Hi, we keep losing municipal tenders for sewer inspection because all we can offer is the big van system. Town drainage departments and water utilities want a small remote-controlled crawler robot that drives a camera through sewers and storm drains. Among the bids that meet the spec, the lowest price wins, and their own workshops look after the thing afterwards with ordinary tools and spares. Please design us one. I expect about 400 a year, and the crawler without its reel should cost us no more than about €2,500 to build.

It has to pass a 600 mm manhole opening and work in pipes from 400 mm bore upward. One person carries it and lowers it on a rope, so 13 kg at most. Whatever we lift it by must take 500 N, and so must the point where the cable drags it home. It should clear 40 mm of rubble on a flat floor, do at least 20 m/min, and stay put on a 20 degree slope if the power goes. IP68 at 10 m of water, -10 to 50 °C. The operator must be able to look at least 60 degrees up at the crown and 20 degrees down, and see behind when backing over the cable. I'd also like a warning of a leak before the electronics drown.

It hangs on the reel we already sell: 60 V DC that trips at 8 A, and up to 120 m of cable with two 1.5 mm² cores and a data pair, ending in a four-pin plug with an M20 x 1 ring. Keep the steady draw at the crawler to 180 W.

---

**What a 400 mm pipe and a 600 mm manhole allow**

At the 13 kg limit the crawler weighs 128 N, or 32 N a wheel. In a round pipe it stands on the outer edges of its tyres, so width costs headroom.

I choose 200 mm wheels, 250 mm over the rims and 256 over the hub caps. In a 400 mm bore the tyres' edges, 120 mm from the middle, touch 37 degrees up the wall. That leaves 360 mm of headroom, and the camera needs 271 when it looks up.

The axle sits 49 mm above the hull's underside, so 200 mm wheels give 51 mm of clearance. With 150 mm wheels on the same hull it would be 26, which fails the rubble target. Overall length is 572 mm; held level, the crawler fits a circle of about 580.

**Four drives that fit back to back**

Tracks would touch the pipe along the same two edges, and would add belts and tensioners for grit to jam. Four driven wheels win, steered by running the two sides at different speeds.

In-line gearmotors, some 92 mm long, would lie across the hull. A pair of them makes the hull about 218 mm wide and the crawler 348, with its tyres 58 degrees up the wall of a 400 mm pipe and the lens almost 100 mm above its middle. A worm gearbox turns the motor lengthwise. Each gearbox is then 33 mm deep and its motor 36 mm thick, so behind 17 mm of wall and bracket a pair takes 103 of the hull's 120 mm. The worm should also hold the wheel without a brake; its maker has yet to confirm that it locks itself.

The bought unit gives 3 N m at 40 rpm: 40 x π x 0.2 = 25 m/min. A 20 degree slope asks for 128 x sin 20° x 0.1 / 4 = 1.1 N m a wheel. At a friction of 0.7 the tyres slip at 32 x 0.7 x 0.1 = 2.2 N m, so a stronger motor would only spin them.

**Wheel bearings between sewage and dry air**

Each axle runs in two 6001 bearings inside an aluminium cartridge, which is bolted to the hull on an O-ring. Two lip seals stand back to back, one against water and one against the air inside, behind a PTFE scraper and a steel cap. They run on a 15 mm track of hardened 420 stainless. A bracket centres the gearbox on the bearing bore, and its arm takes only the torque.

The price of a narrow hull is a short bearing span of 16.5 mm, with the tyre's middle 34 mm outboard. The outer bearing carries 50.5 / 16.5 = 3.1 times the wheel load and reaches its static rating of about 2,360 N at 770 N upward on one wheel, and can reach it sooner with a sideways knock. The crawler must be lowered, not dropped, and how hard it may be set down is still to be found by trial.

**One body, charged with air**

A tube with end caps has two large joints, and a casting can leak through its pores. I mill the hull from one block of 6061, so its only large joint is the lid's, with a smaller one under the box on top. Most of a 13 kg block becomes chips, which I accept for a tight hull without a casting tool. Collars round the 18 lid screws set the squeeze of the gasket.

The hull is filled with dry air at 0.5 bar. Cooled from 20 °C to freezing point it still holds 0.4 bar. Down to 4 m of water that is at least the pressure outside, so a falling reading warns of a leak before water enters. Deeper, the warning rests on two probes on the floor, at bow and stern. With the nose 20 degrees down, one in the stern alone would stay dry until the water at the bow stood 339 x sin 20° = 116 mm deep, and the main board is reached at 110. A relief valve opens at 1 bar. If an air line is left on, the 3 mm floor sees 1.5 bar: 0.15 x 114² / (2 x 3²) = 108 MPa, under half of 6061-T6's yield.

**A camera that only tilts**

A lift would keep the lens central in every pipe, but it needs another drive and more seals. The cost aim rules it out, and a pan axis with it. The lens stands 205 mm above the wheels' footing, which is central in a bore of about 475 mm, 44 mm high in a 400 and 71 mm low in a 600. Side branches can only be seen in passing.

The head turns in a 3 mm stainless fork, on a sealed standard-size servo at the right and a plain pin at the left. The head weighs an estimated 0.4 kg. Even with all of that at the front of the bezel, 71 mm out, it needs 0.4 x 9.81 x 0.071 = 0.28 N m, against 0.65 lasting. Travel is 25 degrees down, where the camera comes within 7 mm of the lid, to 75 up. Two lamps tilt with it, and four more shine from the nose. A fixed camera and two lamps look astern.

**Lifting it and dragging it home**

A folding strap handle swings over the top cover: the grip's inner face runs 88 mm from the pivot and the cover's corner lies at 80. Disc springs hold it upright by friction.

At 500 N each leg takes 250 N. The three stresses listed next stay under half the yield, which is 205 MPa for 304 and about 275 for the grip's 6061-T6.
- Strap, from the grip's end to the leg: 250 x 5.75 / (18 x 2.5² / 6) = 77 MPa.
- Pivot screw, without help from its bush: 250 x 2.25 / 6.4 = 88 MPa.
- Grip, at its middle thread: 250 x 57.75 / 175 = 83 MPa.

A crawler without power has locked wheels and must be dragged. The 5 mm tow tab takes that pull, so the plug above it stays slack. At 500 N astern its flange sees 500 x 12.5 / 204 = 31 MPa at the upper screws. The handle is for lifting, but the cable leads up the manhole and will be hauled on there too, with people below. Pulled upward, a 3 mm tab would start to bend at about 200 N. At 5 mm, 500 N gives 500 x 94.5 / 250 = 189 MPa at the bend, under the 205 at which 304 yields, for some 0.12 kg more. The upper holes lie so close to the bend that they are drilled after it.

**Power through 120 m of copper**

The two cores have 2.8 ohm. With all wheels stalled the crawler draws 258 W, which is 6 A at 43 V, or 6.5 A at 40 V on a hot cable. That is under the reel's 8 A and above the 36 V that the bought converter needs. At rated torque it takes 6.9 A at 24 V, or 166 W, and about 180 W with the converter's loss.

Each drive has its own fuse, so one short leaves the other wheels alive. Leads between lid and hull hang in clipped loops at bow and stern, and the lid lifts 100 mm before its plugs are pulled. Deck cables have sealed M8 plugs, with different pin counts for lamps, servo and cameras.

**What 400 a year pays for**

That is 1,600 wheels, enough for a gravity die for the A356 rims, a mould that vulcanises natural rubber onto them, and a tool for the PP hub caps. Natural rubber wears well but swells in oil, so a tyre must first be soaked in sewer grease; if it softens or comes loose, the compound changes to nitrile. Guard, hoods, fork, handle and tab are laser-cut and bent 304, which needs no tooling. Cartridges, axles and pins are turned; the camera housing is milled. Motors, servo, seals, round lamps, cameras and converter are catalogue parts, which keeps both cost and spares simple.

**Assembly and the town workshop**

The lamp bar and tail fittings go in first, then cartridges, motors, tray and main board. The lid is built up on the bench, plugged in and closed, and the hull is charged. Camera head, guard, tab, handle and wheels follow. The handle comes off whole with its side plates. Seals are changed with the cartridge on the bench. Ordinary tools and spares: met for screws, circlips, 6001 bearings and shaft seals, which are standard sizes and need only keys, drivers, circlip pliers, a small press and a fitting cone for the seals' lips. Wheels and milled parts come from us.

**Check against the brief**

The model doesn't yet have a leak warning for the camera head.

- 600 mm manhole: met, about 580 mm.
- 400 mm bore: met, 271 of 360 mm headroom.
- 13 kg: met by estimate at 11.6 kg, though over my working figure of 10.
- 500 N on handle and tow point: met by calculation, with the tab pulled astern or upward.
- 40 mm clearance: met, 51.
- 20 m/min: met, 25 at rated speed.
- Holding on 20 degrees: to be tested; the tyres need a friction of 0.36. Under water only some 4 kg stay on the wheels, so pulling the cable there is weak. The reach under water has to be measured; up to 1.4 kg of ballast can be added within the 13 kg.
- IP68 at 10 m: to be tested.
- -10 to 50 °C: to be tested. In a hot, dry pipe full torque on all wheels will not last, as the controller eases off at 75 °C inside. Whether 20 m/min can be kept up at 50 °C must be worked out before release.
- View: met, 75 up and 25 down, with a rear camera.
- Leak warning: missed for the camera head, which has neither charge nor probe. For the hull it is met down to 4 m of water, by the pressure reading. Deeper it is to be tested, with a probe at each end of the floor. Before release a probe must go into the camera housing too, with eight cores in the head's lead and plugs, as the camera uses all six. Where the two extra cores are read has still to be worked out: the main board's front edge has no room for another plug.
- Reel: met, 6.5 A at worst, with a four-pin M20 x 1 socket.
- 180 W steady: not shown, as the estimate of about 180 W leaves no margin. The draw must be measured at rated torque, and the controller must cap the bridges' duty if it is higher.
- €2,500: not costed, so still open until parts and work are priced for 400 a year. Bought drives and servo, cast rims, bent sheet and the missing lift and pan serve it.

design.py (build123d, millimetres) builds the pieces and their assembly, and ends with product, the parts list, where each made piece names the folder of its shop programs. Its other words: bodies: what moves as one, the first standing still; joins: how the copies of a body hold; joints: a tree, each at 0 in the pose drawn; holds_by: the pair that keeps a setting, or hand, or load; stops: copies that meet at the end of a range; rolls: how it runs on the floor; cables: drawn only; order: each copy with the way it comes from, and how far; show: about six seconds of the product at work; along: threaded on before the wire is fixed; yearly: how many are made in a year; spec: the ratings, loads, sizes and flows of such a product; drives: what moves each axis; tolerances: datums, sizes and fits that matter, by piece. Part 1 of 3:

FILE: design.py
"""Four-wheel-drive pipe inspection crawler: sealed hull, four worm drives, tilting camera head, strap handle."""
import math
from functools import cache

from build123d import *


# ---------------------------------------------------------------- general
WHEEL_D, WHEELBASE, WIDTH = 200, 236, 250
AXLE_Z = WHEEL_D / 2
PITCH = {2: 0.4, 2.5: 0.45, 3: 0.5, 4: 0.7, 5: 0.8}  # ISO metric coarse
CLEAR = {2: 2.4, 2.5: 2.9, 3: 3.4, 4: 4.5, 5: 5.5}  # ISO 273 medium
GASKET_T, GASKET_GAP = 2, 1.5  # flat gaskets of 50 Shore A, free (+-0.2) and squeezed (+-0.05)
STOP, STOP_PLAY = {3: 5, 4: 6}, 0.4  # collars round the screws limit each gasket's squeeze
SHEET, SHEET_R = 1.5, 2  # hoods and seal caps: thickness, inside bend radius
EDGE, BREAK = 0.5, 0.3  # lead-in chamfers, broken edges


def grid(dx, dy, x=0, y=0):
    return [(x + i * dx / 2, y + j * dy / 2) for i in (-1, 1) for j in (-1, 1)]


def polar(r, angle):
    return r * math.cos(math.radians(angle)), r * math.sin(math.radians(angle))


def bolt_circle(d, count, start=45):
    return [polar(d / 2, start + k * 360 / count) for k in range(count)]


# ---------------------------------------------------------------- hull (heights from its underside)
HULL_L, HULL_W, HULL_H, HULL_R = 428, 120, 93, 4
HULL_Z = 51  # ground clearance
WALL, FLOOR, FRONT_WALL, REAR_WALL = 3, 3, 5, 12
BOSS_R, POCKET_R = 6, 11  # screw bosses and the blends beside them
AXLE_UP = AXLE_Z - HULL_Z
LID_PITCH, LID_ROW, LID_END, LID_THREAD = 60, 54, 208, 8.1  # no screw lies under the handle's pivots
LID_HOLES = [p for x in (0.5 * LID_PITCH, 1.5 * LID_PITCH, 2.5 * LID_PITCH, LID_END) for p in grid(2 * x, 2 * LID_ROW)] + [(-LID_END, 0), (LID_END, 0)]
PAD = HULL_W / 2 - LID_ROW + BOSS_R  # wall thickness at axles and handle
LEDGE_UP, LEDGE_X, LEDGE_Y, TRAY_THREAD = 70, 76, 52, 5.5  # ledges for the tray
TRAY_HOLES = grid(2 * LEDGE_X, 2 * LEDGE_Y)
ARM_X, ARM_Y, ARM_T, ARM_THREAD = 38, 42.5, 6, 7.2  # each drive's torque arm: its screw from the axle and from the middle
ARM_UP, ARM_HOLES = AXLE_UP - ARM_T / 2, grid(WHEELBASE + 2 * ARM_X, 2 * ARM_Y)
SILL_UP, SILL_L, SILL_THREAD = 15, 20, 7.6  # front sill for the guard's screws
REBATE_L, REBATE_W, REBATE_R, REBATE = 20, 98, 5.5, 4  # sinks the guard's foot and screws above the underside
LAMP_UP = 78
SOCKET_UP, SOCKET_M, SOCKET_P = 70, 20, 1.5  # tether socket M20 x 1.5
REAR_LAMP_Y = 38
BAR_LEAD, WIRE_HOLE_D, WIRE_HOLE_UP = 3, 6, 76  # lamp bar's lead
BAR_CORE_PITCH = 2  # its two cores, AWG 26, run straight from the sleeve's bore into the LED board

# ---------------------------------------------------------------- lid, top box, cover
LID_T, LID_BOSS_D, LID_BOSS_H = 5, 8, 5  # bosses under blind holes
LID_Z = HULL_Z + HULL_H + GASKET_GAP
DECK_Z = LID_Z + LID_T
HATCH = (24, 48, 5)  # cable way into the top box
DECK_M, DECK_P, DECK_FLANGE, DECK_TAIL = 10, 0.75, (14, 3), 12  # M8 bulkhead sockets (IEC 61076-2-104) on an M10 x 0.75 thread
DECK_NUT, OUTLET_NUT = (12, 2), (10, 2)  # thin panel nuts: across flats, thickness
THREAD_FLAT, D_HOLE_PLAY, D_HOLE_R = 0.7, 0.2, 1.6  # a flat on the thread, in a D hole, sets each angled plug's heading
MOULDED_PLUG = (14, 18, 9, (6.8, 5.6))  # angled plugs: the lead's height over the deck, arm, body, the arm's root and tip
WIRED_PLUG = (15.5, 24, 12.5, (10, 8))  # the lamps' plugs are wired once the bare lead has passed ear and nut
DECK_PLUGS = {3: WIRED_PLUG, 4: MOULDED_PLUG, 6: MOULDED_PLUG}
DECK_SOCKETS = {"right lamp": (160, -44, 180, 3), "left lamp": (160, 44, 180, 3), "servo": (184, 34, 180, 4),
                "camera": (184, -34, 180, 6), "rear camera": (-128, 30, -90, 6)}  # x, y, the lead's heading, pins
CLIP_W, CLIP_T, CLIP_LEG, CLIP_HOLE = 10, 1.2, 8, 4.4  # nylon P-clips for M4: band, from the bore's edge to the screw, its hole
PAIR, LOOM = 6, 7  # two leads of 3 mm side by side; three or four in a bundle
CLIPS = {"bow loop": (148, -0.5, -90, LOOM), "link": (98, 0, 90, PAIR),
         "supply": (-88, -31, -90, PAIR), "stern loop": (-148, -31, -90, PAIR)}  # under the lid: x, y, the way to the screw, bore
LOOP_RUN, LOOP_R, TETHER_LOOP_X = 17, 15, -171  # the service loops hang in the wells at bow and stern
TIE_W, TIE_T, TIE_HEAD = 2.5, 1, (5, 4.7, 3.6)  # cable tie 2.5 x 100
BOX_L, BOX_W, BOX_H, BOX_R = 144, 72, 38, 3
BOX_WALL, BOX_END, BOX_ROOF, BOX_POCKET_R, BOX_BOSS_R = 3, 8, 2.5, 6.5, 4
BOX_HOLES, BOX_THREAD = [(x, s * 31) for x in (-67, 0, 67) for s in (-1, 1)], 8
PLUG_M, PLUG_P, PLUG_UP, VALVE_L = 8, 1, 24, 12  # fill valve M8 x 1: the hull runs charged to 0.5 bar of dry air
RELIEF_M, RELIEF_P, RELIEF_HEAD, RELIEF_SEAT, RELIEF_VENT = 10, 1, (14, 4), 5, 2.5  # relief valve M10 x 1 in the box's other end
COVER_L, COVER_W, COVER_H, COVER_FOOT, COVER_T = 146, 76, 43, 98, 1
COVER_HOLES, M3_THREAD, DECK_THREAD = grid(92, 89), 5.5, 5.8
COVER_PORT_X, COVER_PORT_D, COVER_FIX = -61, 12, grid(136, 36)  # accessory mounts in the roof
MODULE_X, MODULE_EAR, MODULE_PORT = 14, 3, 14  # the two modules face the hatch
LINK_PORTS = dict(zip(("tether", "camera", "board", "rear camera"), ((k - 1.5) * 7 for k in range(4))))  # four plugs on edge
CONVERTER_PORT = 16  # in on the left, out on the right
CONVERTER = (37, 58, 13)  # quarter brick
LINK = (48, 44, 20)
CONVERTER_X, LINK_X = -MODULE_X - CONVERTER[0] / 2, MODULE_X + LINK[0] / 2
CONVERTER_FIX, LINK_FIX = (26, 47), (38, 36)

# ---------------------------------------------------------------- wheel drive (stations measured outward from the hull's side)
GEARBOX, GEARBOX_END, GEARBOX_FIX = (58, 40, 33), 18, (48, 30)  # 5840 worm gearbox
GEARBOX_MID = GEARBOX_END - GEARBOX[0] / 2
CAN_D, CAN_L, ENCODER_L = 36, 57, 12  # 555-size motor, 25 W at 4000 rpm
SHAFT_D, SHAFT_FLAT, SHAFT_OUT, SHAFT_FLAT_L = 8, 7, 15, 12
GEARBOX_BOSS, GEARBOX_THREAD = (13, 2), 6.5  # the boss round the shaft centres the gearbox in its bracket
BRACKET_T, BRACKET_SINK, ARM_R, ARM_GAP, ARM_END = 5, (8, 2.4), 3.5, 4, 5
BRACKET_SPIGOT = (27.98, 3)  # centres the bracket in the cartridge's bearing bore
GEARBOX_S = -PAD - BRACKET_T
GEARBOX_Y = HULL_W / 2 + GEARBOX_S
BEARING_D, BEARING_OD, BEARING_W = 12, 28, 8  # bearing 6001
JOURNAL_D = BEARING_D + 0.005  # the middle of k5
SEAL_D, SEAL_OD, SEAL_W = 15, 26, 7  # lip seal DIN 3760
SPIGOT_D, SPIGOT_PLAY, FLANGE_D, FLANGE_T, NOSE_D, NOSE_S = 34, 0.04, 56, 5.5, 38, 33.5
CARTRIDGE_PCD, SIDE_WALL_THREAD, SPIGOT_L = 48, 7.6, PAD - 0.2
BEARING_S = (-7.5, 9)
LAND_S, LAND_D, SEAL_S = BEARING_S[1] + BEARING_W, 24, 18.4
SCRAPER = (SEAL_D + 0.1, 25.8, 1)  # floating PTFE ring that keeps grit off the outer lip
SPACER_D, SPACER_BORE = 16.5, BEARING_D + 0.1  # between the inner rings
SPACER_L = BEARING_S[1] - BEARING_S[0] - BEARING_W
BORE_CLIP = (29.4, 1.2, 1.3)  # DIN 472 28: groove diameter, ring, groove width
AXLE_CLIP = (11.5, 1, 1.1)  # DIN 471 12
ORING_CORD, GROOVE_W, GROOVE_DEEP = 1.5, 2, 1.15
CARTRIDGE_ORING = 37
SEAL_CAP_BORE, SEAL_CAP_PCD, SEAL_CAP_THREAD = 16, 32, 5.5
AXLE_IN, HUB_S, AXLE_OUT = GEARBOX_S + SHAFT_OUT - SHAFT_FLAT_L, 37, 56.5  # the socket takes the whole length of the shaft's flat
HUB_SHIM = (BEARING_D, 18, 1)  # DIN 988: spreads the shoulder's push on the cast hub
SHOULDER_S = HUB_S - HUB_SHIM[2]
SEAT_D, AXLE_M, AXLE_THREAD, WHEEL_WASHER = 11.98, 5, 12.5, (5.3, 20, 1.5)
SOCKET_PLAY, SOCKET_DEEP, SOCKET_PILOT, SOCKET_PILOT_DEEP = 0.1, SHAFT_FLAT_L, 6, 15
CHIP_ROOM, AXLE_CENTRES = (8.4, 1.5), (9.2, 6)  # the broach runs out in a groove; 90 degree centres, which are also the lead-ins
KEY, KEY_L, KEY_IN_AXLE, KEY_IN_HUB, KEY_S = 4, 16, 2.5, 1.8, 46.5  # parallel key DIN 6885 A

# ---------------------------------------------------------------- wheel (depths from the bright face)
FACE_S = (WIDTH - HULL_W) / 2
RIM_R, RING_R, RIM_W, SPOKES, SPOKE_DEEP = 83, 79, 36, 5, 14
RIM_CROWN, RIM_TAIL, BARREL_IN = 83.6, 83, (79.5, 80.2)  # drafted barrel
PETAL = ((24, 0), (35, 16), (54, 19.3), 14, RING_R)  # window between spokes: nose, shoulder, widest, half width at the ring, ring
PETAL_BACK = ((32, 0), (43, 15.5), (59, 18), 12.7, 78.4)
FORK = (51, (63.5, 12.8), 27, RING_R)  # window in a spoke: crotch, flank, half width at the ring, ring
FORK_BACK = (52.2, (64, 12.1), 25.4, 78.4)
WINDOW_R = 1.2
SLOT_R, SLOT_L, SLOT_W = 34, 20, 3
HUB_BACK, HUB_R, HUB_ROOT, HUB_CORE, HUB_CORE_R = FACE_S - HUB_S, 11.5, 15, 12, (23, 27)
RECESS_D, RECESS_DEEP, CATCH_D, CATCH = 35, 8, 36.2, (5.5, 7.5)
CAP_D, CAP_LIP, CAP_DOME, CAP_ROOF = 38, 1.8, 3.2, 1.3
CAP_FINGER, CAP_WALL, CAP_TIP, CAP_SKIRT, CAP_PLAY = 9, 1, 0.7, 7.4, 0.3  # four tapered fingers: some 15 N on, 35 N off
CAP_BEAD, CAP_LAND, CAP_LEAD = 0.3, 0.3, 25  # the bead's back slopes at 45 degrees
CAP_NOTCH = (10, 0.8)  # roofed slot between two fingers, for a screwdriver
TREAD_R, SHOULDER_R, SHOULDER_W, TYRE_INSET = 92.5, 90.5, 4, 0.5
LUGS, LUG_ROOT, LUG_TIP, LUG_SIDE, LUG_DROP = 20, 13, 6.5, 4, 1
WHEELS = {"rear right wheel": (-1, -1, 6.5), "front right wheel": (1, -1, -91), "rear left wheel": (-1, 1, 20), "front left wheel": (1, 1, 25)}  # end, side, turn

# ---------------------------------------------------------------- lamps, guard, tab, rear camera
BAR_L, BAR_H, BAR_T = 100, 24, 11
HEADLAMPS = [(k - 1.5) * 24 for k in range(4)]
BAR_HOLES, BAR_THREAD = [(-24, 0), (24, 0)], 8
LED_BOARD, LED_POCKET, LED_POCKET_DEEP = (90, 16), (91, 17), 1.7
BOARD_T, THERMAL_PAD = 1.6, 2
JOINT_ROOM = (12, 7, 2)  # over the lead's solder joints
REFLECTOR_D, LENS_D, LENS_SEAT, LENS_EDGE, LENS_DOME = 14, 18, 18.4, 2.5, 2
LAMP_D, LAMP_H, LAMP_M, LAMP_P, LAMP_STUD, LAMP_LENS = 23, 11, 10, 1, 15, 15  # round lamp on a hollow M10 x 1 stud
LAMP_NOTCHES, LAMP_NOTCH = 6, (3, 1.2, 6)  # finger flutes round its bezel: width, depth, length
GUARD_W, GUARD_STRIP, GUARD_R, GUARD_GAP = 100, 94, 8, 0.5
GUARD_TIP, GUARD_LEAN, GUARD_FACE, GUARD_CHIN, GUARD_FOOT = (35, 48), 17, 30, 35, 17  # tip from the hull's lower front edge
GUARD_FIX, GUARD_HOLES, GUARD_SLOT = -11, (-34, 0, 34), 1.5  # slots take up the bends' scatter
TAB_T, TAB_W, TAB_L, TAB_UP, TAB_DROP, TOW_D, TOW_IN = 5, 60, 110, 45, 35, 10, 13
TAB_HOLES, TAB_THREAD = grid(36, 13, 0, -21.5), 8.2
REAR_X, REAR_L, REAR_W, REAR_H, REAR_FOOT = -186, 36, 38, 35, 62
REAR_FEET, REAR_FIX = (18, 52), (18, 18)
REAR_CAMERA = (30, 30, 28)
REAR_BOOT = (14, 8, 13)  # strain relief of its lead: root, tip, length

# ---------------------------------------------------------------- handle
PIVOT_Z, HANDLE_LEAN = 161, 12
STRAP_W, STRAP_T, HANDLE_L = 18, 2.5, 100
PLATE_W, PLATE_LOW, PLATE_TOP, PLATE_R, PLATE_FIX, PLATE_FIX_DOWN = 32, 52, 8, (4, 12), (22, 22), 36
NYLON_T, DISC, DISC_GAP = 1, (8.2, 16, 0.4, 0.9), 1.3  # two DIN 2093 C 16 in series, at half their travel: 130 N, some 6 N at the grip
STRAP_Y = HULL_W / 2 - NYLON_T  # outside of the legs
BUSH_D, BUSH_FLANGE, BUSH_FLANGE_T, BUSH_BORE, STRAP_HOLE = 7.95, 17, 1.5, 5.2, 8.2
BUSH_L = NYLON_T + STRAP_T + DISC_GAP
GRIP_L, GRIP_W, GRIP_T, GRIP_R = 104, 16, 9, 3
GRIP_HOLES, GRIP_THREAD = [(0, k * 40) for k in (-1, 0, 1)], 6.5
HANDLE_SWING = math.degrees(math.acos((DECK_Z - PIVOT_Z) / math.hypot(HANDLE_L - 2 * STRAP_T, STRAP_W / 2)) - math.atan2(STRAP_W / 2, HANDLE_L - 2 * STRAP_T))

# ---------------------------------------------------------------- camera head (x forward and z up from the tilt axis)
TILT_X, TILT_Z, TILT, TILT_RANGE = 153, 195, 8, (-25, 75)  # the lid limits the tilt downward
RISER_T, RISER_BEND, RISER_IN, RISER_L, RISER_R, RISER_WAIST = 3, 4, 25, 42, 12, (22, 31)
RISER_FIX, RISER_THREAD, HORN_PCD, HORN_HOLE = (28, 24), 6.5, 16, 7
HOOD_IN, HOOD_TOP, HOOD_BACK, HOOD_FRONT, HOOD_SKIRT, HOOD_LEG = 23.5, 41, -12, 35, 13.5, 17
HOOD_NOTCH = (8, 2)  # in the skirt, behind the leg
HOOD_R, HOOD_PLAY = 1.5, 0.15  # the side screws draw the flanks in by this play
HOOD_OUT = HOOD_IN + HOOD_PLAY + SHEET
EAR_Y, EAR_Z, EAR_R = 39, 9, 13
EAR_X = HOOD_FRONT + EDGE + HOOD_R + SHEET  # front face of the lamp ears, bent just clear of the hood's edge
HOOD_SERVO_HOLES = [(0, 18 + k * 7.5) for k in range(3)]
HOOD_CAMERA_HOLES = [(29.5, EAR_Z + s * 9.5) for s in (-1, 1)]
SERVO_L, SERVO_W, SERVO_AXIS, SERVO_UP, SERVO_DOWN = 40.4, 20, 10.1, 10, 26.7  # standard servo
SERVO_EARS, SERVO_EAR_T, SERVO_FIX, SERVO_HORN, HORN_D, HORN_T = 54.5, 2.5, (10, 49.5), 16.6, 22, 2.5
SERVO_MID, SERVO_Y = SERVO_L / 2 - SERVO_AXIS, SERVO_HORN - RISER_IN
SERVO_HOLES, SERVO_EAR_HOLE = grid(*SERVO_FIX, 0, SERVO_MID), 4.4
SERVO_LEAD, LEAD_NOTCH = (0, SERVO_Y + SERVO_DOWN - 4, -SERVO_AXIS), 7  # the lead leaves at the output's end, through a notch in the saddle
SADDLE_L, SADDLE_W, SADDLE_T, SADDLE_THREAD = 55.2, 23, 4.5, 9.5
SADDLE_GAP, SADDLE_SEAT, SADDLE_LIP = SERVO_L + 0.12, SERVO_W + 0.12, 1.5  # gap and lips set the servo's output in line with the bush
CLAMP_T, CLAMP_LOW, CLAMP_NOTCH, CLAMP_NOTCH_DEEP, CLAMP_THREAD = 4.5, 14, 6, 3.2, 6
CLAMP_STEP = SERVO_MID + SERVO_L / 2 + BREAK
IDLER_D, IDLER_L, IDLER_FLANGE, IDLER_T, IDLER_HOLE = 5.95, 8, 24, 2, 6.5
TILT_BUSH = (6, 8, 3, 12, 1)  # polymer flanged bush: bore, outside, length under the flange, flange, flange thickness
CAMERA_Z, CAMERA_H, CAMERA_R, CAMERA_X, BACK_L = 10, 52, 4, 22, 16.5
FRONT_L, FRONT_FACE = 23, (43, 45)
FRONT_LAND = 5  # square band before the taper, for the vise
CAMERA_ROOM, CAMERA_ROOM_R, BACK_FLOOR, FRONT_ROOM = 34, 3.2, 5.5, 15
CAMERA_HOLES, CAMERA_THREAD, SIDE_THREAD = grid(37, 42), 7.8, 4.3
MODULE_W, MODULE_FIX, MODULE_POST, MODULE_THREAD = 32, 28, 10, 3.6  # 32 x 32 board camera, M12 lens
MODULE_PARTS = (20, 20, 3)  # on the board's back, with its keyed side-entry socket in one flank
RIBBON_T, RIBBON_R = 0.8, 2.7  # the outlet's six-core ribbon, AWG 30: thickness, bend radius
OUTLET_AT, OUTLET_L, OUTLET_TAIL = (-6, -6), 9, 9  # angled cable outlet M8 x 0.75 on the camera's back
SACHET_AT, SACHET = (0, 7), (20, 10, 4)  # dries the camera's own air
BEZEL_D, BEZEL_L, BEZEL_M, BEZEL_P, BEZEL_THREAD, BEZEL_RELIEF, BEZEL_BORE = 38, 8, 27, 1, 7, (25.4, 2), 20
BEZEL_BEVEL, THREAD_LEAD = 1, 0.8
BEZEL_ORING, WINDOW_D, WINDOW_T, WINDOW_SEAT, WINDOW_DEEP = 31, 28, 3, 28.4, 4.5

# ---------------------------------------------------------------- electronics
TRAY_L, TRAY_W, TRAY_T, TRAY_EAR, TRAY_ROOT, TRAY_WINDOW = 134, 90, 2, 4, 16, (60, 70)
TRAY_Z, STANDOFF_H, STANDOFF_D = HULL_Z + LEDGE_UP, 5, 4.2
BOARD, BOARD_R, BOARD_HOLES, BOARD_HOLE = (130, 90), 2, grid(96, 78), 3.2
BOARD_Z = TRAY_Z + STANDOFF_H
BRIDGE_X, BRIDGE_Y, GAP_PAD = 44, -5.6, (16, 36, 3.5)  # the motor bridges shed their heat through pads into tray and hull
PLUG_PITCH, PLUG_DEEP, PLUG_H = 2.5, 13, 6  # JST XH, side entry
EDGE_PLUGS = {"front right wheel": (1, -10, 6), "front left wheel": (1, 10, 6), "rear right wheel": (-1, -10, 6), "rear left wheel": (-1, 10, 6),
              "link": (1, 26, 4), "servo": (1, 38.5, 3), "left lamp": (1, -23.5, 2), "right lamp": (1, -32, 2), "lamp bar": (1, -40.5, 2),
              "rear right lamp": (-1, -REAR_LAMP_Y, 2), "rear left lamp": (-1, REAR_LAMP_Y, 2), "leak probe": (-1, 26, 2)}  # end, y, pins
XT30, XT30_PITCH, XT30_PIN, XT30_MOUTH = (25, 10.2, 5.2), 5, 1.9, 13  # XT30PW with its plug in it; from its pins to its mouth
SUPPLY_PLUG = (XT30_MOUTH - BOARD[0] / 2, -26.5)  # 24 V, at the board's rear edge
SUPPLY_PITCH, SUPPLY_PIN, SUPPLY_DEEP, SUPPLY_H = 3.96, 1.7, 13.4, 8.5  # JST VH
INLET, INLET_X, INLET_HOLES, INLET_POWER, INLET_DATA = (72, 44), -135, [(0, -18), (0, 6)], -8, 14  # hangs under the lid, its parts downward
INLET_PINS = [(e * (INLET[0] / 2 - SUPPLY_DEEP), INLET_POWER) for e in (-1, 1)]
PROBE_AT, BOW_PROBE_AT, PROBE, DESICCANT = (-160, 0), (176, 0), (20, 12, 5), (50, 36, 8)

LOW, HIGH = (Align.CENTER, Align.CENTER, Align.MIN), (Align.CENTER, Align.CENTER, Align.MAX)


# ================================================================ features
def blind(d, depth):
    """A hole of this depth under each current location."""
    Cylinder(d / 2, depth, align=HIGH, mode=Mode.SUBTRACT)


def core_depth(m, depth):
    return round(depth + 1.5 * PITCH[m] + 0.05, 2)


def tapped(m, depth):
    """A blind thread, and its core hole with room for the tap's lead."""
    down = Plane.XY.rotated((180, 0, 0))
    add(Solid.make_cylinder(m / 2, depth, down) + Solid.make_cylinder((m - PITCH[m]) / 2, core_depth(m, depth), down), mode=Mode.SUBTRACT)


def stops(points, m, height):
    """Collars that hang under the points, for the screws to tighten on."""
    with Locations(points):
        Cylinder(STOP[m] / 2, height, align=HIGH)


def stop_holes(points, m, play=STOP_PLAY):
    with Locations(points):
        Circle((STOP[m] + play) / 2, mode=Mode.SUBTRACT)


def outline(points):
    """A polygon through the points, whichever way round they run."""
    area = sum(a[0] * b[1] - b[0] * a[1] for a, b in zip(points, [*points[1:], points[0]]))
    Polygon(*(points if area > 0 else points[::-1]), align=None)


def d_section(d, flat, r=0):
    """A circle with a flat of this depth toward x, and corners of radius r."""
    with BuildSketch() as shape:
        Circle(d / 2)
        with Locations((d / 2 - flat, 0)):
            Rectangle(d, d, align=(Align.MIN, Align.CENTER), mode=Mode.SUBTRACT)
        if r:
            fillet(shape.vertices().group_by(Axis.X)[-1], r)
    return shape.sketch


def d_hole(m, x, y, heading):
    """The panel hole for a flatted thread, its flat toward the heading."""
    return Location((x, y, 0), (0, 0, heading)) * d_section(m + D_HOLE_PLAY, THREAD_FLAT, D_HOLE_R)


def corner(sketch, point):
    return sketch.vertices().sort_by_distance((*point, 0))[0]


def turned(points):
    """A half section (radius, z), to revolve about Z."""
    with BuildSketch(Plane.XZ) as half:
        outline(points)
    return half.sketch


def bent(plane, path, t, r):
    """The section of a sheet of thickness t, whose middle follows the path, with inside bend radius r."""
    ways = [(Vector(*b) - Vector(*a)).normalized() for a, b in zip(path, path[1:])]
    normals = [Vector(-w.Y, w.X) for w in ways]
    mitres = [normals[0], *((a + b) / (1 + a.dot(b)) for a, b in zip(normals, normals[1:])), normals[-1]]
    left, right = ([tuple(Vector(*p) + m * (side * t / 2))[:2] for p, m in zip(path, mitres)] for side in (1, -1))
    with BuildSketch(plane) as section:
        outline(right + left[::-1])
        for k in range(1, len(path) - 1):
            inner, outer = (left, right) if ways[k - 1].cross(ways[k]).Z > 0 else (right, left)
            fillet(corner(section, inner[k]), r)
            fillet(corner(section, outer[k]), r + t)
    return section.sketch


def hat(width, height, foot, t):
    """A hat section across Y, standing on its two flanges."""
    y, z = (width - t) / 2, height - t / 2
    return bent(Plane.YZ, [(-foot / 2, t / 2), (-y, t / 2), (-y, z), (y, z), (y, t / 2), (foot / 2, t / 2)], t, SHEET_R)


def side_face(side, y):
    """The plane at this distance to one side, facing outward."""
    return Plane((0, side * y, 0), x_dir=(1, 0, 0), z_dir=(0, side, 0))


def on_side(side, points):
    """Points (x, z) on a side_face."""
    return [(x, -side * z) for x, z in points]


def both_sides(points, y):
    return [side_face(s, y).location * Pos(*p) for s in (-1, 1) for p in on_side(s, points)]


def end_face(end, x):
    """The plane at this distance ahead or behind, facing outward, with z up."""
    return Plane((end * x, 0, 0), x_dir=(0, end, 0), z_dir=(end, 0, 0))


# ================================================================ hull
AXLE_BORES = [(e * WHEELBASE / 2, AXLE_UP) for e in (-1, 1)]
CARTRIDGE_HOLES = [(a + x, b + z) for a, b in AXLE_BORES for x, z in bolt_circle(CARTRIDGE_PCD, 4)]
PLATE_HOLES = grid(*PLATE_FIX, 0, PIVOT_Z - PLATE_FIX_DOWN - HULL_Z)
SILL_HOLES = [(HULL_L / 2 + GUARD_FIX, y) for y in GUARD_HOLES]
TOW_HOLES = [(y, TAB_UP + z) for y, z in TAB_HOLES]


@cache
def hull_room(top):
    """The hull's inside below this height: the walls swell into bosses for the lid screws, pads for handle and drives, and seats for the torque arms."""
    arm = WHEELBASE / 2 + ARM_X
    end = arm if top <= ARM_UP else 2.5 * LID_PITCH
    with BuildSketch() as room:
        with Locations(((REAR_WALL - FRONT_WALL) / 2, 0)):
            Rectangle(HULL_L - FRONT_WALL - REAR_WALL, HULL_W - 2 * WALL)
        with Locations([p for p in LID_HOLES if p[0] == LID_END or top > LEDGE_UP and LID_PITCH < abs(p[0]) < LID_END]):
            Circle(BOSS_R, mode=Mode.SUBTRACT)
        with Locations((0, -LID_ROW), (0, LID_ROW)):
            SlotCenterToCenter(LID_PITCH, 2 * BOSS_R, mode=Mode.SUBTRACT)
        if top <= LEDGE_UP:
            with Locations(grid(LEDGE_X + end, 2 * LID_ROW)):
                SlotCenterToCenter(end - LEDGE_X, 2 * BOSS_R, mode=Mode.SUBTRACT)
        if top <= ARM_UP:
            with Locations(ARM_HOLES):
                Circle(BOSS_R, mode=Mode.SUBTRACT)
            with Locations(grid(2 * arm + BOSS_R, ARM_Y + HULL_W / 2)):
                Rectangle(BOSS_R, HULL_W / 2 - ARM_Y, mode=Mode.SUBTRACT)
        walls = [v for v in room.vertices() if abs(abs(v.Y) - HULL_W / 2 + WALL) < 0.01 or abs(v.X - HULL_L / 2 + FRONT_WALL) < 0.01]
        seats = [v for v in room.vertices() if top <= ARM_UP and abs(abs(v.Y) - HULL_W / 2 + PAD) < 0.01 and 0 < arm - abs(v.X) < BOSS_R]
        fillet(walls + seats, POCKET_R)
    return room.sketch


def hull_floor():
    """The deepest level, short of the front sill."""
    with BuildSketch() as floor:
        add(hull_room(ARM_UP))
        with Locations((HULL_L / 2 - FRONT_WALL - SILL_L, 0)):
            Rectangle(HULL_L, HULL_W, align=(Align.MIN, Align.CENTER), mode=Mode.SUBTRACT)
        fillet(floor.vertices().group_by(Axis.X)[-1], POCKET_R)
    return floor.sketch


def make_hull():
    with BuildPart() as hull:
        with BuildSketch():
            RectangleRounded(HULL_L, HULL_W, HULL_R)
        extrude(amount=HULL_H)
        chamfer(hull.faces().sort_by(Axis.Z)[0].edges(), EDGE)
        for top, low in ((HULL_H, LEDGE_UP), (LEDGE_UP, ARM_UP), (ARM_UP, SILL_UP), (SILL_UP, FLOOR)):
            extrude(Pos(0, 0, low) * (hull_room(top) if low > FLOOR else hull_floor()), amount=top - low, dir=(0, 0, 1), mode=Mode.SUBTRACT)
        with BuildSketch(Plane.XY.offset(REBATE)):
            with Locations((HULL_L / 2, 0)):
                RectangleRounded(2 * REBATE_L, REBATE_W, REBATE_R)
        extrude(amount=-REBATE, taper=-45, mode=Mode.SUBTRACT)
        stops([(*p, HULL_H + GASKET_GAP) for p in LID_HOLES], 4, GASKET_GAP)
        with Locations([(*p, HULL_H + GASKET_GAP) for p in LID_HOLES]):
            tapped(4, LID_THREAD)
        with Locations([(*p, LEDGE_UP) for p in TRAY_HOLES]):
            tapped(3, TRAY_THREAD)
        with Locations([(*p, ARM_UP) for p in ARM_HOLES]):
            tapped(5, ARM_THREAD)
        with Locations([Location((*p, REBATE), (180, 0, 0)) for p in SILL_HOLES]):
            tapped(4, SILL_THREAD)
        with Locations(both_sides(AXLE_BORES, HULL_W / 2)):
            blind(SPIGOT_D, PAD)
            Cone(SPIGOT_D / 2, SPIGOT_D / 2 + EDGE, EDGE, align=HIGH, mode=Mode.SUBTRACT)
        with Locations(both_sides(CARTRIDGE_HOLES + PLATE_HOLES, HULL_W / 2)):
            tapped(4, SIDE_WALL_THREAD)
        with Locations(end_face(1, HULL_L / 2)):
            with Locations([(y, LAMP_UP) for y, _ in BAR_HOLES]):
                blind(CLEAR[3], FRONT_WALL)
            with Locations((0, WIRE_HOLE_UP)):
                blind(WIRE_HOLE_D, PAD + 1)
        with Locations(end_face(-1, HULL_L / 2)):
            with Locations((0, SOCKET_UP)):
                blind(SOCKET_M, REAR_WALL)
            with Locations((-REAR_LAMP_Y, LAMP_UP), (REAR_LAMP_Y, LAMP_UP)):
                blind(LAMP_M, REAR_WALL)
            with Locations(TOW_HOLES):
                tapped(5, TAB_THREAD)
    return hull.part


def make_lid_gasket():
    """An even band, with a ring round each of the hull's collars, which hold it in place."""
    with BuildPart() as gasket:
        with BuildSketch() as flat:
            RectangleRounded(HULL_L, HULL_W, HULL_R)
            with BuildSketch(mode=Mode.SUBTRACT) as opening:
                Rectangle(2 * LID_END, 2 * LID_ROW)
                with Locations(LID_HOLES):
                    Circle(BOSS_R, mode=Mode.SUBTRACT)
                fillet(opening.vertices(), HULL_R)
            stop_holes(LID_HOLES, 4, 0)
        extrude(flat.sketch, amount=GASKET_T)
    return gasket.part


RISER_HOLES, REAR_HOLES = grid(*RISER_FIX, TILT_X), grid(*REAR_FEET, REAR_X)
MODULE_HOLES = grid(*CONVERTER_FIX, CONVERTER_X) + grid(*LINK_FIX, LINK_X)
INLET_FIX = [(INLET_X + x, -y) for x, y in INLET_HOLES]
CLIP_HOLES = [(x, y + polar(bore / 2 + CLIP_LEG, turn)[1]) for x, y, turn, bore in CLIPS.values()]
CSK_D = 9  # ISO 10642 M4


def deck_holes():
    return [d_hole(DECK_M, x, y, heading) for x, y, heading, _ in DECK_SOCKETS.values()]


def lid_bosses():
    """Under its blind holes; the riser's are joined into two ribs, one of which also takes a clip."""
    with BuildSketch() as bosses:
        with Locations([(TILT_X, s * RISER_FIX[1] / 2) for s in (-1, 1)]):
            SlotCenterToCenter(RISER_FIX[0], LID_BOSS_D)
        with Locations([p for p in COVER_HOLES + REAR_HOLES + INLET_FIX + CLIP_HOLES if abs(p[0] - TILT_X) > RISER_FIX[0] / 2]):
            Circle(LID_BOSS_D / 2)
    return bosses.sketch


def make_lid():
    holes = deck_holes()
    with BuildPart() as lid:
        with BuildSketch():
            RectangleRounded(HULL_L, HULL_W, HULL_R)
            RectangleRounded(*HATCH, mode=Mode.SUBTRACT)
            add(holes, mode=Mode.SUBTRACT)
        extrude(amount=LID_T)
        chamfer(lid.faces().sort_by(Axis.Z)[-1].edges(), EDGE)
        extrude(lid_bosses(), amount=LID_BOSS_H, dir=(0, 0, -1))
        with Locations([Location((*p, -LID_BOSS_H), (180, 0, 0)) for p in INLET_FIX]):
            tapped(3, M3_THREAD)
        with Locations([Location((*p, -LID_BOSS_H), (180, 0, 0)) for p in CLIP_HOLES]):
            tapped(4, RISER_THREAD)
        with Locations((0, 0, LID_T)):
            with Locations(LID_HOLES):
                CounterSinkHole(CLEAR[4] / 2, CSK_D / 2, LID_T, 90)
            with Locations(BOX_HOLES):
                blind(CLEAR[3], LID_T)
            with Locations(MODULE_HOLES):
                blind(3, LID_T)
            with Locations(COVER_HOLES + REAR_HOLES):
                tapped(3, DECK_THREAD)
            with Locations(RISER_HOLES):
                tapped(4, RISER_THREAD)
    return lid.part


def box_room():
    with BuildSketch() as room:
        Rectangle(BOX_L - 2 * BOX_END, BOX_W - 2 * BOX_WALL)
        with Locations([p for p in BOX_HOLES if p[0] == 0]):
            Circle(BOX_BOSS_R, mode=Mode.SUBTRACT)
        fillet([v for v in room.vertices() if abs(abs(v.Y) - BOX_W / 2 + BOX_WALL) < 0.01], BOX_POCKET_R)
    return room.sketch


def make_top_box():
    with BuildPart() as box:
        with BuildSketch():
            RectangleRounded(BOX_L, BOX_W, BOX_R)
        extrude(amount=BOX_H)
        chamfer(box.faces().sort_by(Axis.Z)[-1].edges(), EDGE)
        extrude(box_room(), amount=BOX_H - BOX_ROOF, dir=(0, 0, 1), mode=Mode.SUBTRACT)
        stops(BOX_HOLES, 3, GASKET_GAP)
        with Locations([Location((*p, -GASKET_GAP), (180, 0, 0)) for p in BOX_HOLES]):
            tapped(3, BOX_THREAD)
        with Locations(end_face(1, BOX_L / 2) * Pos(0, PLUG_UP)):
            blind(PLUG_M, BOX_END)
        with Locations(end_face(-1, BOX_L / 2) * Pos(0, PLUG_UP)):
            blind(RELIEF_M, BOX_END)
    return box.part


def make_box_gasket():
    with BuildPart() as gasket:
        with BuildSketch():
            RectangleRounded(BOX_L, BOX_W, BOX_R)
            add(box_room(), mode=Mode.SUBTRACT)
            stop_holes(BOX_HOLES, 3, 0)
        extrude(amount=GASKET_T)
    return gasket.part


def make_top_cover():
    with BuildPart() as cover:
        extrude(hat(COVER_W, COVER_H, COVER_FOOT, COVER_T), amount=COVER_L / 2, both=True)
        with BuildSketch():
            RectangleRounded(COVER_L, COVER_FOOT, 3)
            with Locations(COVER_HOLES):
                Circle(CLEAR[3] / 2, mode=Mode.SUBTRACT)
            with Locations(COVER_FIX):
                Circle(CLEAR[4] / 2, mode=Mode.SUBTRACT)
            with Locations((COVER_PORT_X, 0)):
                Circle(COVER_PORT_D / 2, mode=Mode.SUBTRACT)
        extrude(amount=COVER_H, mode=Mode.INTERSECT)
    return cover.part


def make_tray():
    """Its broad ears carry the bridges' heat to the hull."""
    x, y = LEDGE_X + TRAY_EAR, LEDGE_Y + TRAY_EAR
    ear = [(TRAY_L / 2, TRAY_W / 2 - TRAY_ROOT), (x, y - 2 * TRAY_EAR), (x, y), (x - 2 * TRAY_EAR, y), (TRAY_L / 2 - TRAY_ROOT, TRAY_W / 2)]
    half = ear + [(-a, b) for a, b in ear[::-1]]
    with BuildPart() as tray:
        with BuildSketch() as flat:
            outline(half + [(-a, -b) for a, b in half])
            fillet(flat.vertices(), TRAY_EAR)
            RectangleRounded(*TRAY_WINDOW, 8, mode=Mode.SUBTRACT)
            with Locations(TRAY_HOLES):
                Circle(CLEAR[3] / 2, mode=Mode.SUBTRACT)
            with Locations(BOARD_HOLES):
                Circle(STANDOFF_D / 2, mode=Mode.SUBTRACT)
        extrude(amount=TRAY_T)
    return tray.part


def make_inlet_board():
    with BuildPart() as board:
        with BuildSketch():
            RectangleRounded(*INLET, BOARD_R)
            with Locations(INLET_HOLES):
                Circle(BOARD_HOLE / 2, mode=Mode.SUBTRACT)
            with Locations(INLET_PINS), GridLocations(0, SUPPLY_PITCH, 1, 2):
                Circle(SUPPLY_PIN / 2, mode=Mode.SUBTRACT)
        extrude(amount=BOARD_T)
    return board.part


def make_main_board():
    with BuildPart() as board:
        with BuildSketch():
            RectangleRounded(*BOARD, BOARD_R)
            with Locations(BOARD_HOLES):
                Circle(BOARD_HOLE / 2, mode=Mode.SUBTRACT)
            with Locations(SUPPLY_PLUG), GridLocations(0, XT30_PITCH, 1, 2):
                Circle(XT30_PIN / 2, mode=Mode.SUBTRACT)
        extrude(amount=BOARD_T)
    return board.part


# ================================================================ wheel drive
def bracket_outline():
    with BuildSketch() as shape:
        with Locations((GEARBOX_MID, 0)):
            RectangleRounded(*GEARBOX[:2], 3)
        Rectangle(ARM_X + ARM_END, ARM_T, align=(Align.MIN, Align.CENTER))
        fillet([corner(shape, (GEARBOX_END, s * ARM_T / 2)) for s in (-1, 1)], ARM_R)
    return shape.sketch


def make_motor_bracket():
    """Centres the gearbox on the cartridge and lies on the hull's pad in thermal paste; its arm takes only the torque. Origin on the gearbox's face."""
    spigot, high = BRACKET_SPIGOT
    with BuildPart() as bracket:
        extrude(bracket_outline(), amount=BRACKET_T)
        Cylinder(spigot / 2, BRACKET_T + high, align=LOW)
        with Locations((ARM_X + ARM_END, 0)):
            Box(ARM_X + ARM_END - GEARBOX_END - ARM_GAP, ARM_T, GEARBOX_Y - ARM_Y + ARM_END, align=(Align.MAX, Align.CENTER, Align.MAX))
        Hole(GEARBOX_BOSS[0] / 2)
        chamfer(bracket.faces().sort_by(Axis.Z)[-1].edges(), BREAK)
        Cone(GEARBOX_BOSS[0] / 2 + BREAK, GEARBOX_BOSS[0] / 2, BREAK, align=LOW, mode=Mode.SUBTRACT)
        with Locations([(*p, BRACKET_T) for p in grid(*GEARBOX_FIX, GEARBOX_MID)]):
            CounterBoreHole(CLEAR[4] / 2, BRACKET_SINK[0] / 2, BRACKET_SINK[1], BRACKET_T)
        with Locations(side_face(1, ARM_T / 2) * Pos(ARM_X, GEARBOX_Y - ARM_Y)):
            blind(CLEAR[5], ARM_T)
    return bracket.part


def cartridge_outside():
    r = (SPIGOT_D - SPIGOT_PLAY) / 2
    return [(r - EDGE, -SPIGOT_L), (r, EDGE - SPIGOT_L), (r, 0), (FLANGE_D / 2, 0), (FLANGE_D / 2, FLANGE_T - EDGE), (FLANGE_D / 2 - EDGE, FLANGE_T),
            (NOSE_D / 2, FLANGE_T), (NOSE_D / 2, NOSE_S - EDGE), (NOSE_D / 2 - EDGE, NOSE_S)]


def make_cartridge():
    bore, seal = BEARING_OD / 2, SEAL_OD / 2
    with BuildPart() as cartridge:
        revolve(turned(cartridge_outside() + [(seal + EDGE, NOSE_S), (seal, NOSE_S - 2 * EDGE), (seal, SEAL_S), (LAND_D / 2, SEAL_S), (LAND_D / 2, LAND_S),
                                              (bore, LAND_S), (bore, EDGE - SPIGOT_L), (bore + EDGE, -SPIGOT_L)]), Axis.Z)
        with Locations((0, 0, BEARING_S[0])):
            blind(BORE_CLIP[0], BORE_CLIP[2])
        with BuildSketch():
            Circle(CARTRIDGE_ORING / 2 + GROOVE_W)
            Circle(CARTRIDGE_ORING / 2, mode=Mode.SUBTRACT)
        extrude(amount=GROOVE_DEEP, mode=Mode.SUBTRACT)
        with Locations([(*p, FLANGE_T) for p in bolt_circle(CARTRIDGE_PCD, 4)]):
            blind(CLEAR[4], FLANGE_T)
        with Locations([(*p, NOSE_S) for p in bolt_circle(SEAL_CAP_PCD, 3, 90)]):
            tapped(2.5, SEAL_CAP_THREAD)
    return cartridge.part


def make_bearing_spacer():
    """The inboard bearing's inner ring is pressed home on it. Nothing lies between the outer rings, so the balls take neither the press nor a preload."""
    with BuildPart() as spacer:
        Cylinder(SPACER_D / 2, SPACER_L, align=LOW)
        chamfer(spacer.edges().filter_by(GeomType.CIRCLE), BREAK)
        Hole(SPACER_BORE / 2)
    return spacer.part


def make_seal_cap():
    with BuildPart() as cap:
        with BuildSketch():
            Circle(NOSE_D / 2)
            Circle(SEAL_CAP_BORE / 2, mode=Mode.SUBTRACT)
            with Locations(bolt_circle(SEAL_CAP_PCD, 3, 90)):
                Circle(CLEAR[2.5] / 2, mode=Mode.SUBTRACT)
        extrude(amount=SHEET)
    return cap.part


def axle_outside():
    journal, track, seat = JOURNAL_D / 2, SEAL_D / 2, SEAT_D / 2
    return [(journal - EDGE, AXLE_IN), (journal, AXLE_IN + EDGE), (journal, LAND_S), (track - EDGE, LAND_S), (track, LAND_S + 3 * EDGE),
            (track, SHOULDER_S), (seat, SHOULDER_S), (seat, AXLE_OUT - EDGE), (seat - EDGE, AXLE_OUT)]


def d_shape(play=0):
    """The gearbox shaft's D."""
    return d_section(SHAFT_D + play, SHAFT_D - SHAFT_FLAT)


def make_axle():
    """Induction hardened to 52 HRC from its broached D socket, which is packed with moly paste, to the end of the seals' track."""
    inner, outer = (size / 2 for size in AXLE_CENTRES)
    with BuildPart() as axle:
        revolve(turned([(0, AXLE_IN + inner), (inner, AXLE_IN), *axle_outside(), (outer, AXLE_OUT), (0, AXLE_OUT - outer)]), Axis.Z)
        with BuildSketch(Plane.XY.offset(BEARING_S[0])):
            Circle(BEARING_D)
            Circle(AXLE_CLIP[0] / 2, mode=Mode.SUBTRACT)
        extrude(amount=-AXLE_CLIP[2], mode=Mode.SUBTRACT)
        extrude(Pos(0, 0, AXLE_IN) * d_shape(SOCKET_PLAY), amount=SOCKET_DEEP, dir=(0, 0, 1), mode=Mode.SUBTRACT)
        with Locations((0, 0, AXLE_IN + SOCKET_DEEP + CHIP_ROOM[1])):
            blind(*CHIP_ROOM)
        with Locations((0, 0, AXLE_IN + SOCKET_PILOT_DEEP)):
            blind(SOCKET_PILOT, SOCKET_PILOT_DEEP)
        with Locations((0, 0, AXLE_OUT)):
            tapped(AXLE_M, AXLE_THREAD)
        with BuildSketch(Plane.YZ.offset(BEARING_D / 2 - KEY_IN_AXLE)):
            with Locations((0, KEY_S)):
                SlotOverall(KEY_L, KEY, rotation=90)
        extrude(amount=KEY, mode=Mode.SUBTRACT)
    return axle.part


# ================================================================ wheel
def petal(z, nose, shoulder, widest, tip, ring):
    end = (math.sqrt(ring**2 - tip**2), tip)
    low = lambda p: (p[0], -p[1])
    with BuildSketch(Plane.XY.offset(z)) as window:
        with BuildLine():
            ThreePointArc(shoulder, nose, low(shoulder))
            ThreePointArc(low(shoulder), low(widest), low(end))
            ThreePointArc(low(end), (ring, 0), end)
            ThreePointArc(end, widest, shoulder)
        make_face()
        fillet([corner(window, end), corner(window, low(end))], WINDOW_R)
    return window.sketch


def fork(z, crotch, flank, tip, ring):
    end = (math.sqrt(ring**2 - tip**2), tip)
    with BuildSketch(Plane.XY.offset(z)) as window:
        with BuildLine():
            ThreePointArc((crotch, 0), (flank[0], -flank[1]), (end[0], -tip))
            ThreePointArc((end[0], -tip), (ring, 0), end)
            ThreePointArc(end, flank, (crotch, 0))
        make_face()
        fillet(window.vertices(), WINDOW_R)
    return window.sketch


BARREL = [(RIM_R, 0), (RIM_CROWN, -SPOKE_DEEP), (RIM_TAIL, -RIM_W)]


def rim_windows():
    """The ten drafted windows and the five slots in the spokes."""
    between = loft([petal(0, *PETAL), petal(-SPOKE_DEEP, *PETAL_BACK)], ruled=True, mode=Mode.PRIVATE)
    within = loft([fork(0, *FORK), fork(-SPOKE_DEEP, *FORK_BACK)], ruled=True, mode=Mode.PRIVATE)
    with BuildPart() as slot:
        with BuildSketch():
            SlotOverall(SLOT_L, SLOT_W)
            split(bisect_by=Plane.XZ)
        revolve(axis=Axis.X, revolution_arc=180)
    with BuildPart() as windows:
        with PolarLocations(SLOT_R, SPOKES):
            add(slot.part)
        with PolarLocations(0, SPOKES):
            add(within)
        with PolarLocations(0, SPOKES, 180 / SPOKES):
            add(between)
    return windows.part


def rim_back():
    """The cast underside, from the barrel's edge to the hub."""
    return [(BARREL_IN[1], -RIM_W), (BARREL_IN[0], -SPOKE_DEEP), (HUB_CORE_R[1], -SPOKE_DEEP), (HUB_CORE_R[0], -HUB_CORE), (HUB_ROOT + 2, -HUB_CORE),
            (HUB_ROOT, -HUB_CORE - 2), (HUB_R, -HUB_BACK)]


def make_rim():
    windows, bore = rim_windows(), BEARING_D / 2
    with BuildPart() as rim:
        revolve(turned([(RECESS_D / 2 + EDGE, 0), *BARREL, *rim_back(), (bore + EDGE, -HUB_BACK), (bore, EDGE - HUB_BACK), (bore, -RECESS_DEEP),
                        (RECESS_D / 2, -RECESS_DEEP), (RECESS_D / 2, -EDGE)]), Axis.Z)
        add(windows, mode=Mode.SUBTRACT)
        with Locations((0, 0, -CATCH[0])):
            blind(CATCH_D, CATCH[1] - CATCH[0])
        with Locations((0, 0, -RECESS_DEEP)):
            Box(bore + KEY_IN_HUB, KEY, HUB_BACK, align=(Align.MIN, Align.CENTER, Align.MAX), mode=Mode.SUBTRACT)
    return rim.part

def make_tyre():
    """Vulcanised onto the rim: two staggered rows of lugs that meet at the middle."""
    top, low, mid, r = -TYRE_INSET, TYRE_INSET - RIM_W, -RIM_W / 2, WHEEL_D / 2
    with BuildPart() as lugs:
        for k, edge in enumerate((top, low)):
            with BuildSketch(Plane.XY.offset(mid)):
                with PolarLocations((r + SHOULDER_R - 1) / 2, LUGS, k * 180 / LUGS):
                    high = (r - SHOULDER_R + 1) / 2
                    outline([(-high, -LUG_ROOT / 2), (high, -LUG_TIP / 2), (high, LUG_TIP / 2), (-high, LUG_ROOT / 2)])
            extrude(amount=edge - mid)
        revolve(turned([(RIM_R, top), (SHOULDER_R, top), (r - LUG_DROP, top - LUG_SIDE), (r, top - 3 * LUG_SIDE), (r, low + 3 * LUG_SIDE),
                        (r - LUG_DROP, low + LUG_SIDE), (SHOULDER_R, low), (RIM_R, low)]), Axis.Z, mode=Mode.INTERSECT)
    with BuildPart() as tyre:
        revolve(turned([(RING_R, top), (SHOULDER_R, top), (TREAD_R, top - SHOULDER_W), (TREAD_R, low + SHOULDER_W), (SHOULDER_R, low), (RING_R, low)]), Axis.Z)
        add(lugs.part)
        revolve(turned([(0, 0), *BARREL, (0, -RIM_W)]), Axis.Z, mode=Mode.SUBTRACT)
    return tyre.part


CAP_SKIRT_R = (RECESS_D - CAP_PLAY) / 2
CAP_TIP_R = RECESS_D / 2 - CAP_BEAD


def hub_cap_hollow():
    """The room under the dome and between the fingers."""
    root, crown = (CAP_SKIRT_R - CAP_WALL, CAP_LIP / 2), (0, CAP_DOME - CAP_ROOF)
    with BuildPart() as hollow:
        with BuildSketch(Plane.XZ) as section:
            with BuildLine():
                Polyline(crown, (0, -CAP_SKIRT), (CAP_TIP_R - CAP_TIP, -CAP_SKIRT), root)
                TangentArc(crown, root, tangent=(1, 0))
            make_face()
            fillet(corner(section, root), EDGE)
        revolve(axis=Axis.Z)
    return hollow.part


def make_hub_cap():
    """A shallow dome that lies on the rim's face; the beads of its four fingers draw it down by the rim's catch."""
    r, bead, draft = CAP_D / 2, RECESS_D / 2 + CAP_BEAD, 0.1
    root, crest = (CAP_SKIRT_R, 0), -CATCH[0] - CAP_BEAD
    lead = crest - CAP_LAND - (bead - CAP_TIP_R) / math.tan(math.radians(CAP_LEAD))
    with BuildPart() as cap:
        with BuildSketch(Plane.XZ) as section:
            with BuildLine():
                TangentArc((0, CAP_DOME), (r - draft, CAP_LIP), tangent=(1, 0))
                Polyline((r - draft, CAP_LIP), (r, 0), root, (CAP_SKIRT_R, crest + bead - CAP_SKIRT_R), (bead, crest), (bead, crest - CAP_LAND),
                         (CAP_TIP_R, lead), (0, lead), (0, CAP_DOME))
            make_face()
            fillet(corner(section, root), BREAK)
        revolve(axis=Axis.Z)
        add(hub_cap_hollow(), mode=Mode.SUBTRACT)
        with Locations(grid(CAP_FINGER + r, CAP_FINGER + r)):
            Box(r, r, CAP_SKIRT, align=HIGH, mode=Mode.SUBTRACT)
        with Locations((CAP_NOTCH[0], CAP_NOTCH[0])):
            Box(r, r, CAP_NOTCH[1], align=Align.MIN, mode=Mode.SUBTRACT)
    return cap.part


# ================================================================ lamps, guard, tab, rear hood
def make_lamp_bar():
    with BuildPart() as bar:
        with BuildSketch():
            SlotOverall(BAR_L, BAR_H)
        extrude(amount=BAR_T)
        chamfer(bar.faces().sort_by(Axis.Z)[-1].edges(), EDGE)
        with BuildSketch():
            SlotOverall(*LED_POCKET)
        extrude(amount=LED_POCKET_DEEP, mode=Mode.SUBTRACT)
        with Locations([(x, 0, BAR_T) for x in HEADLAMPS]):
            blind(REFLECTOR_D, BAR_T)
            blind(LENS_SEAT, LENS_EDGE)
        stops([(*p, LED_POCKET_DEEP) for p in BAR_HOLES], 3, LED_POCKET_DEEP + GASKET_GAP)
        with Locations([Location((*p, -GASKET_GAP), (180, 0, 0)) for p in BAR_HOLES]):
            tapped(3, BAR_THREAD)
        with BuildSketch(Plane.XY.offset(LED_POCKET_DEEP)):
            SlotOverall(*JOINT_ROOM[:2], rotation=90)
        extrude(amount=JOINT_ROOM[2], mode=Mode.SUBTRACT)
    return bar.part


def make_lamp_gasket():
    with BuildPart() as gasket:
        with BuildSketch():
            SlotOverall(BAR_L, BAR_H)
            SlotOverall(*LED_POCKET, mode=Mode.SUBTRACT)
        extrude(amount=GASKET_T)
    return gasket.part


def make_led_board():
    with BuildPart() as board:  # heavy copper, cooled through the pad behind it
        with BuildSketch():
            SlotOverall(*LED_BOARD)
            stop_holes(BAR_HOLES, 3)
        extrude(amount=BOARD_T)
    return board.part


def make_thermal_pad():
    with BuildPart() as pad:
        with BuildSketch():
            SlotOverall(*LED_BOARD)
            stop_holes(BAR_HOLES, 3)
            Circle(5.5, mode=Mode.SUBTRACT)
        extrude(amount=THERMAL_PAD)
    return pad.part


def guard_path():
    """Middle of the guard's sheet, from the hull's lower front edge: top slope, face, chin, foot."""
    lean, chin = math.radians(GUARD_LEAN), math.radians(GUARD_CHIN)
    x, z = GUARD_TIP
    low = (x - GUARD_FACE * math.sin(lean), z - GUARD_FACE * math.cos(lean))
    foot = REBATE - SHEET / 2
    heel = (low[0] - (low[1] - foot) / math.tan(chin), foot)
    return [(GUARD_GAP, z + (x - GUARD_GAP) * math.tan(lean)), GUARD_TIP, low, heel, (-GUARD_FOOT, foot)]


def make_nose_guard():
    top, tip, low, heel, _ = path = guard_path()
    lean, y, leg = math.radians(GUARD_LEAN), (GUARD_W - SHEET) / 2, GUARD_R + SHEET / 2
    up, back = Vector(math.sin(lean), 0, math.cos(lean)), Vector(-math.cos(lean), 0, math.sin(lean))
    face = Plane(Vector(tip[0], 0, tip[1]) - up * (leg + 0.5), x_dir=back, z_dir=-up)
    behind = lambda p, d: (p[0] + back.X * d, p[1] + back.Z * d)
    fold = 1.5 * SHEET  # the cheeks' bend ends so far behind the face's middle
    brow, jaw = behind(tip, fold), tuple(Vector(low) - Vector(polar(fold / math.sin(math.radians(90 - GUARD_LEAN - GUARD_CHIN)), GUARD_CHIN)))[:2]
    with BuildSketch() as cheek:  # follows the blends of the nose
        outline([top, brow, jaw, heel, (GUARD_GAP, heel[1])])
        fillet(corner(cheek, brow), GUARD_R)
    with BuildPart() as guard:
        extrude(bent(Plane.XZ, path, SHEET, GUARD_R), amount=GUARD_STRIP / 2, both=True)
        extrude(bent(face, [(leg, -y), (0, -y), (0, y), (leg, y)], SHEET, SHEET), amount=GUARD_FACE - leg - 4)
        with BuildSketch(Plane.XZ.offset(GUARD_W / 2), Plane.XZ.offset(SHEET - GUARD_W / 2)):
            add(cheek.sketch)
        extrude(amount=-SHEET)
        with BuildSketch(Plane.XY.offset(REBATE)):
            with Locations([(GUARD_FIX, y) for y in GUARD_HOLES]):
                SlotCenterToCenter(GUARD_SLOT, CLEAR[4])
        extrude(amount=-SHEET, mode=Mode.SUBTRACT)
    return guard.part


def make_tow_tab():
    """Origin on the rear wall, level with the tab's top. The upper holes are drilled after bending."""
    with BuildPart() as tab:
        extrude(bent(Plane.XZ, [(-TAB_L, -TAB_T / 2), (-TAB_T / 2, -TAB_T / 2), (-TAB_T / 2, -TAB_DROP)], TAB_T, TAB_T), amount=TAB_W / 2, both=True)
        with BuildSketch():
            SlotOverall(2 * TAB_L, TAB_W)
            with Locations((TOW_IN - TAB_L, 0)):
                Circle(TOW_D / 2, mode=Mode.SUBTRACT)
        extrude(amount=-TAB_DROP, mode=Mode.INTERSECT)
        fillet(tab.edges().filter_by(Axis.X).group_by(Axis.Z)[0], 4)
        with Locations([end_face(-1, TAB_T) * Pos(*p) for p in TAB_HOLES]):
            blind(CLEAR[5], TAB_T)
    return tab.part


def make_rear_hood():
    with BuildPart() as hood:
        extrude(hat(REAR_W, REAR_H, REAR_FOOT, SHEET), amount=REAR_L / 2, both=True)
        with BuildSketch():
            RectangleRounded(REAR_L, REAR_FOOT, 3)
            with Locations(grid(*REAR_FEET) + grid(*REAR_FIX)):
                Circle(CLEAR[3] / 2, mode=Mode.SUBTRACT)
        extrude(amount=REAR_H, mode=Mode.INTERSECT)
    return hood.part


# ================================================================ handle (origin on the pivot)
def make_handle():
    y, z = STRAP_Y - STRAP_T / 2, HANDLE_L - STRAP_T / 2
    with BuildPart() as handle:
        extrude(bent(Plane.YZ, [(-y, -STRAP_W), (-y, z), (y, z), (y, -STRAP_W)], STRAP_T, STRAP_T), amount=STRAP_W / 2, both=True)
        with BuildSketch(Plane.XZ):
            with Locations((0, HANDLE_L)):
                SlotCenterToCenter(2 * HANDLE_L, STRAP_W, rotation=90)
            Circle(STRAP_HOLE / 2, mode=Mode.SUBTRACT)
        extrude(amount=HULL_W, both=True, mode=Mode.INTERSECT)
        with Locations([(*p, HANDLE_L) for p in GRIP_HOLES]):
            blind(CLEAR[3], STRAP_T)
    return handle.part


def make_grip():
    with BuildPart() as grip:  # stiffens the strap and spares the fingers
        Box(GRIP_W, GRIP_L, GRIP_T, align=HIGH)
        fillet(grip.edges().filter_by(Axis.Y).group_by(Axis.Z)[0], GRIP_R)
        with Locations(GRIP_HOLES):
            tapped(3, GRIP_THREAD)
    return grip.part


def make_handle_plate():
    with BuildPart() as plate:
        with BuildSketch() as flat:
            outline([(-PLATE_W / 2, -PLATE_LOW), (PLATE_W / 2, -PLATE_LOW), (PLATE_W / 2, PLATE_TOP), (-PLATE_W / 2, PLATE_TOP)])
            fillet(flat.vertices().group_by(Axis.Y)[0], PLATE_R[0])
            fillet(flat.vertices().group_by(Axis.Y)[-1], PLATE_R[1])
            Circle(CLEAR[5] / 2, mode=Mode.SUBTRACT)
            with Locations(grid(*PLATE_FIX, 0, -PLATE_FIX_DOWN)):
                Circle(CLEAR[4] / 2, mode=Mode.SUBTRACT)
        extrude(amount=STRAP_T)
    return plate.part


def bush_outside():
    return [(BUSH_D / 2 - BREAK, 0), (BUSH_D / 2, -BREAK), (BUSH_D / 2, -BUSH_L), (BUSH_FLANGE / 2, -BUSH_L), (BUSH_FLANGE / 2, -BUSH_L - BUSH_FLANGE_T)]


def make_pivot_bush():
    with BuildPart() as bush:
        revolve(turned([(BUSH_BORE / 2, 0), *bush_outside(), (BUSH_BORE / 2, -BUSH_L - BUSH_FLANGE_T)]), Axis.Z)
    return bush.part
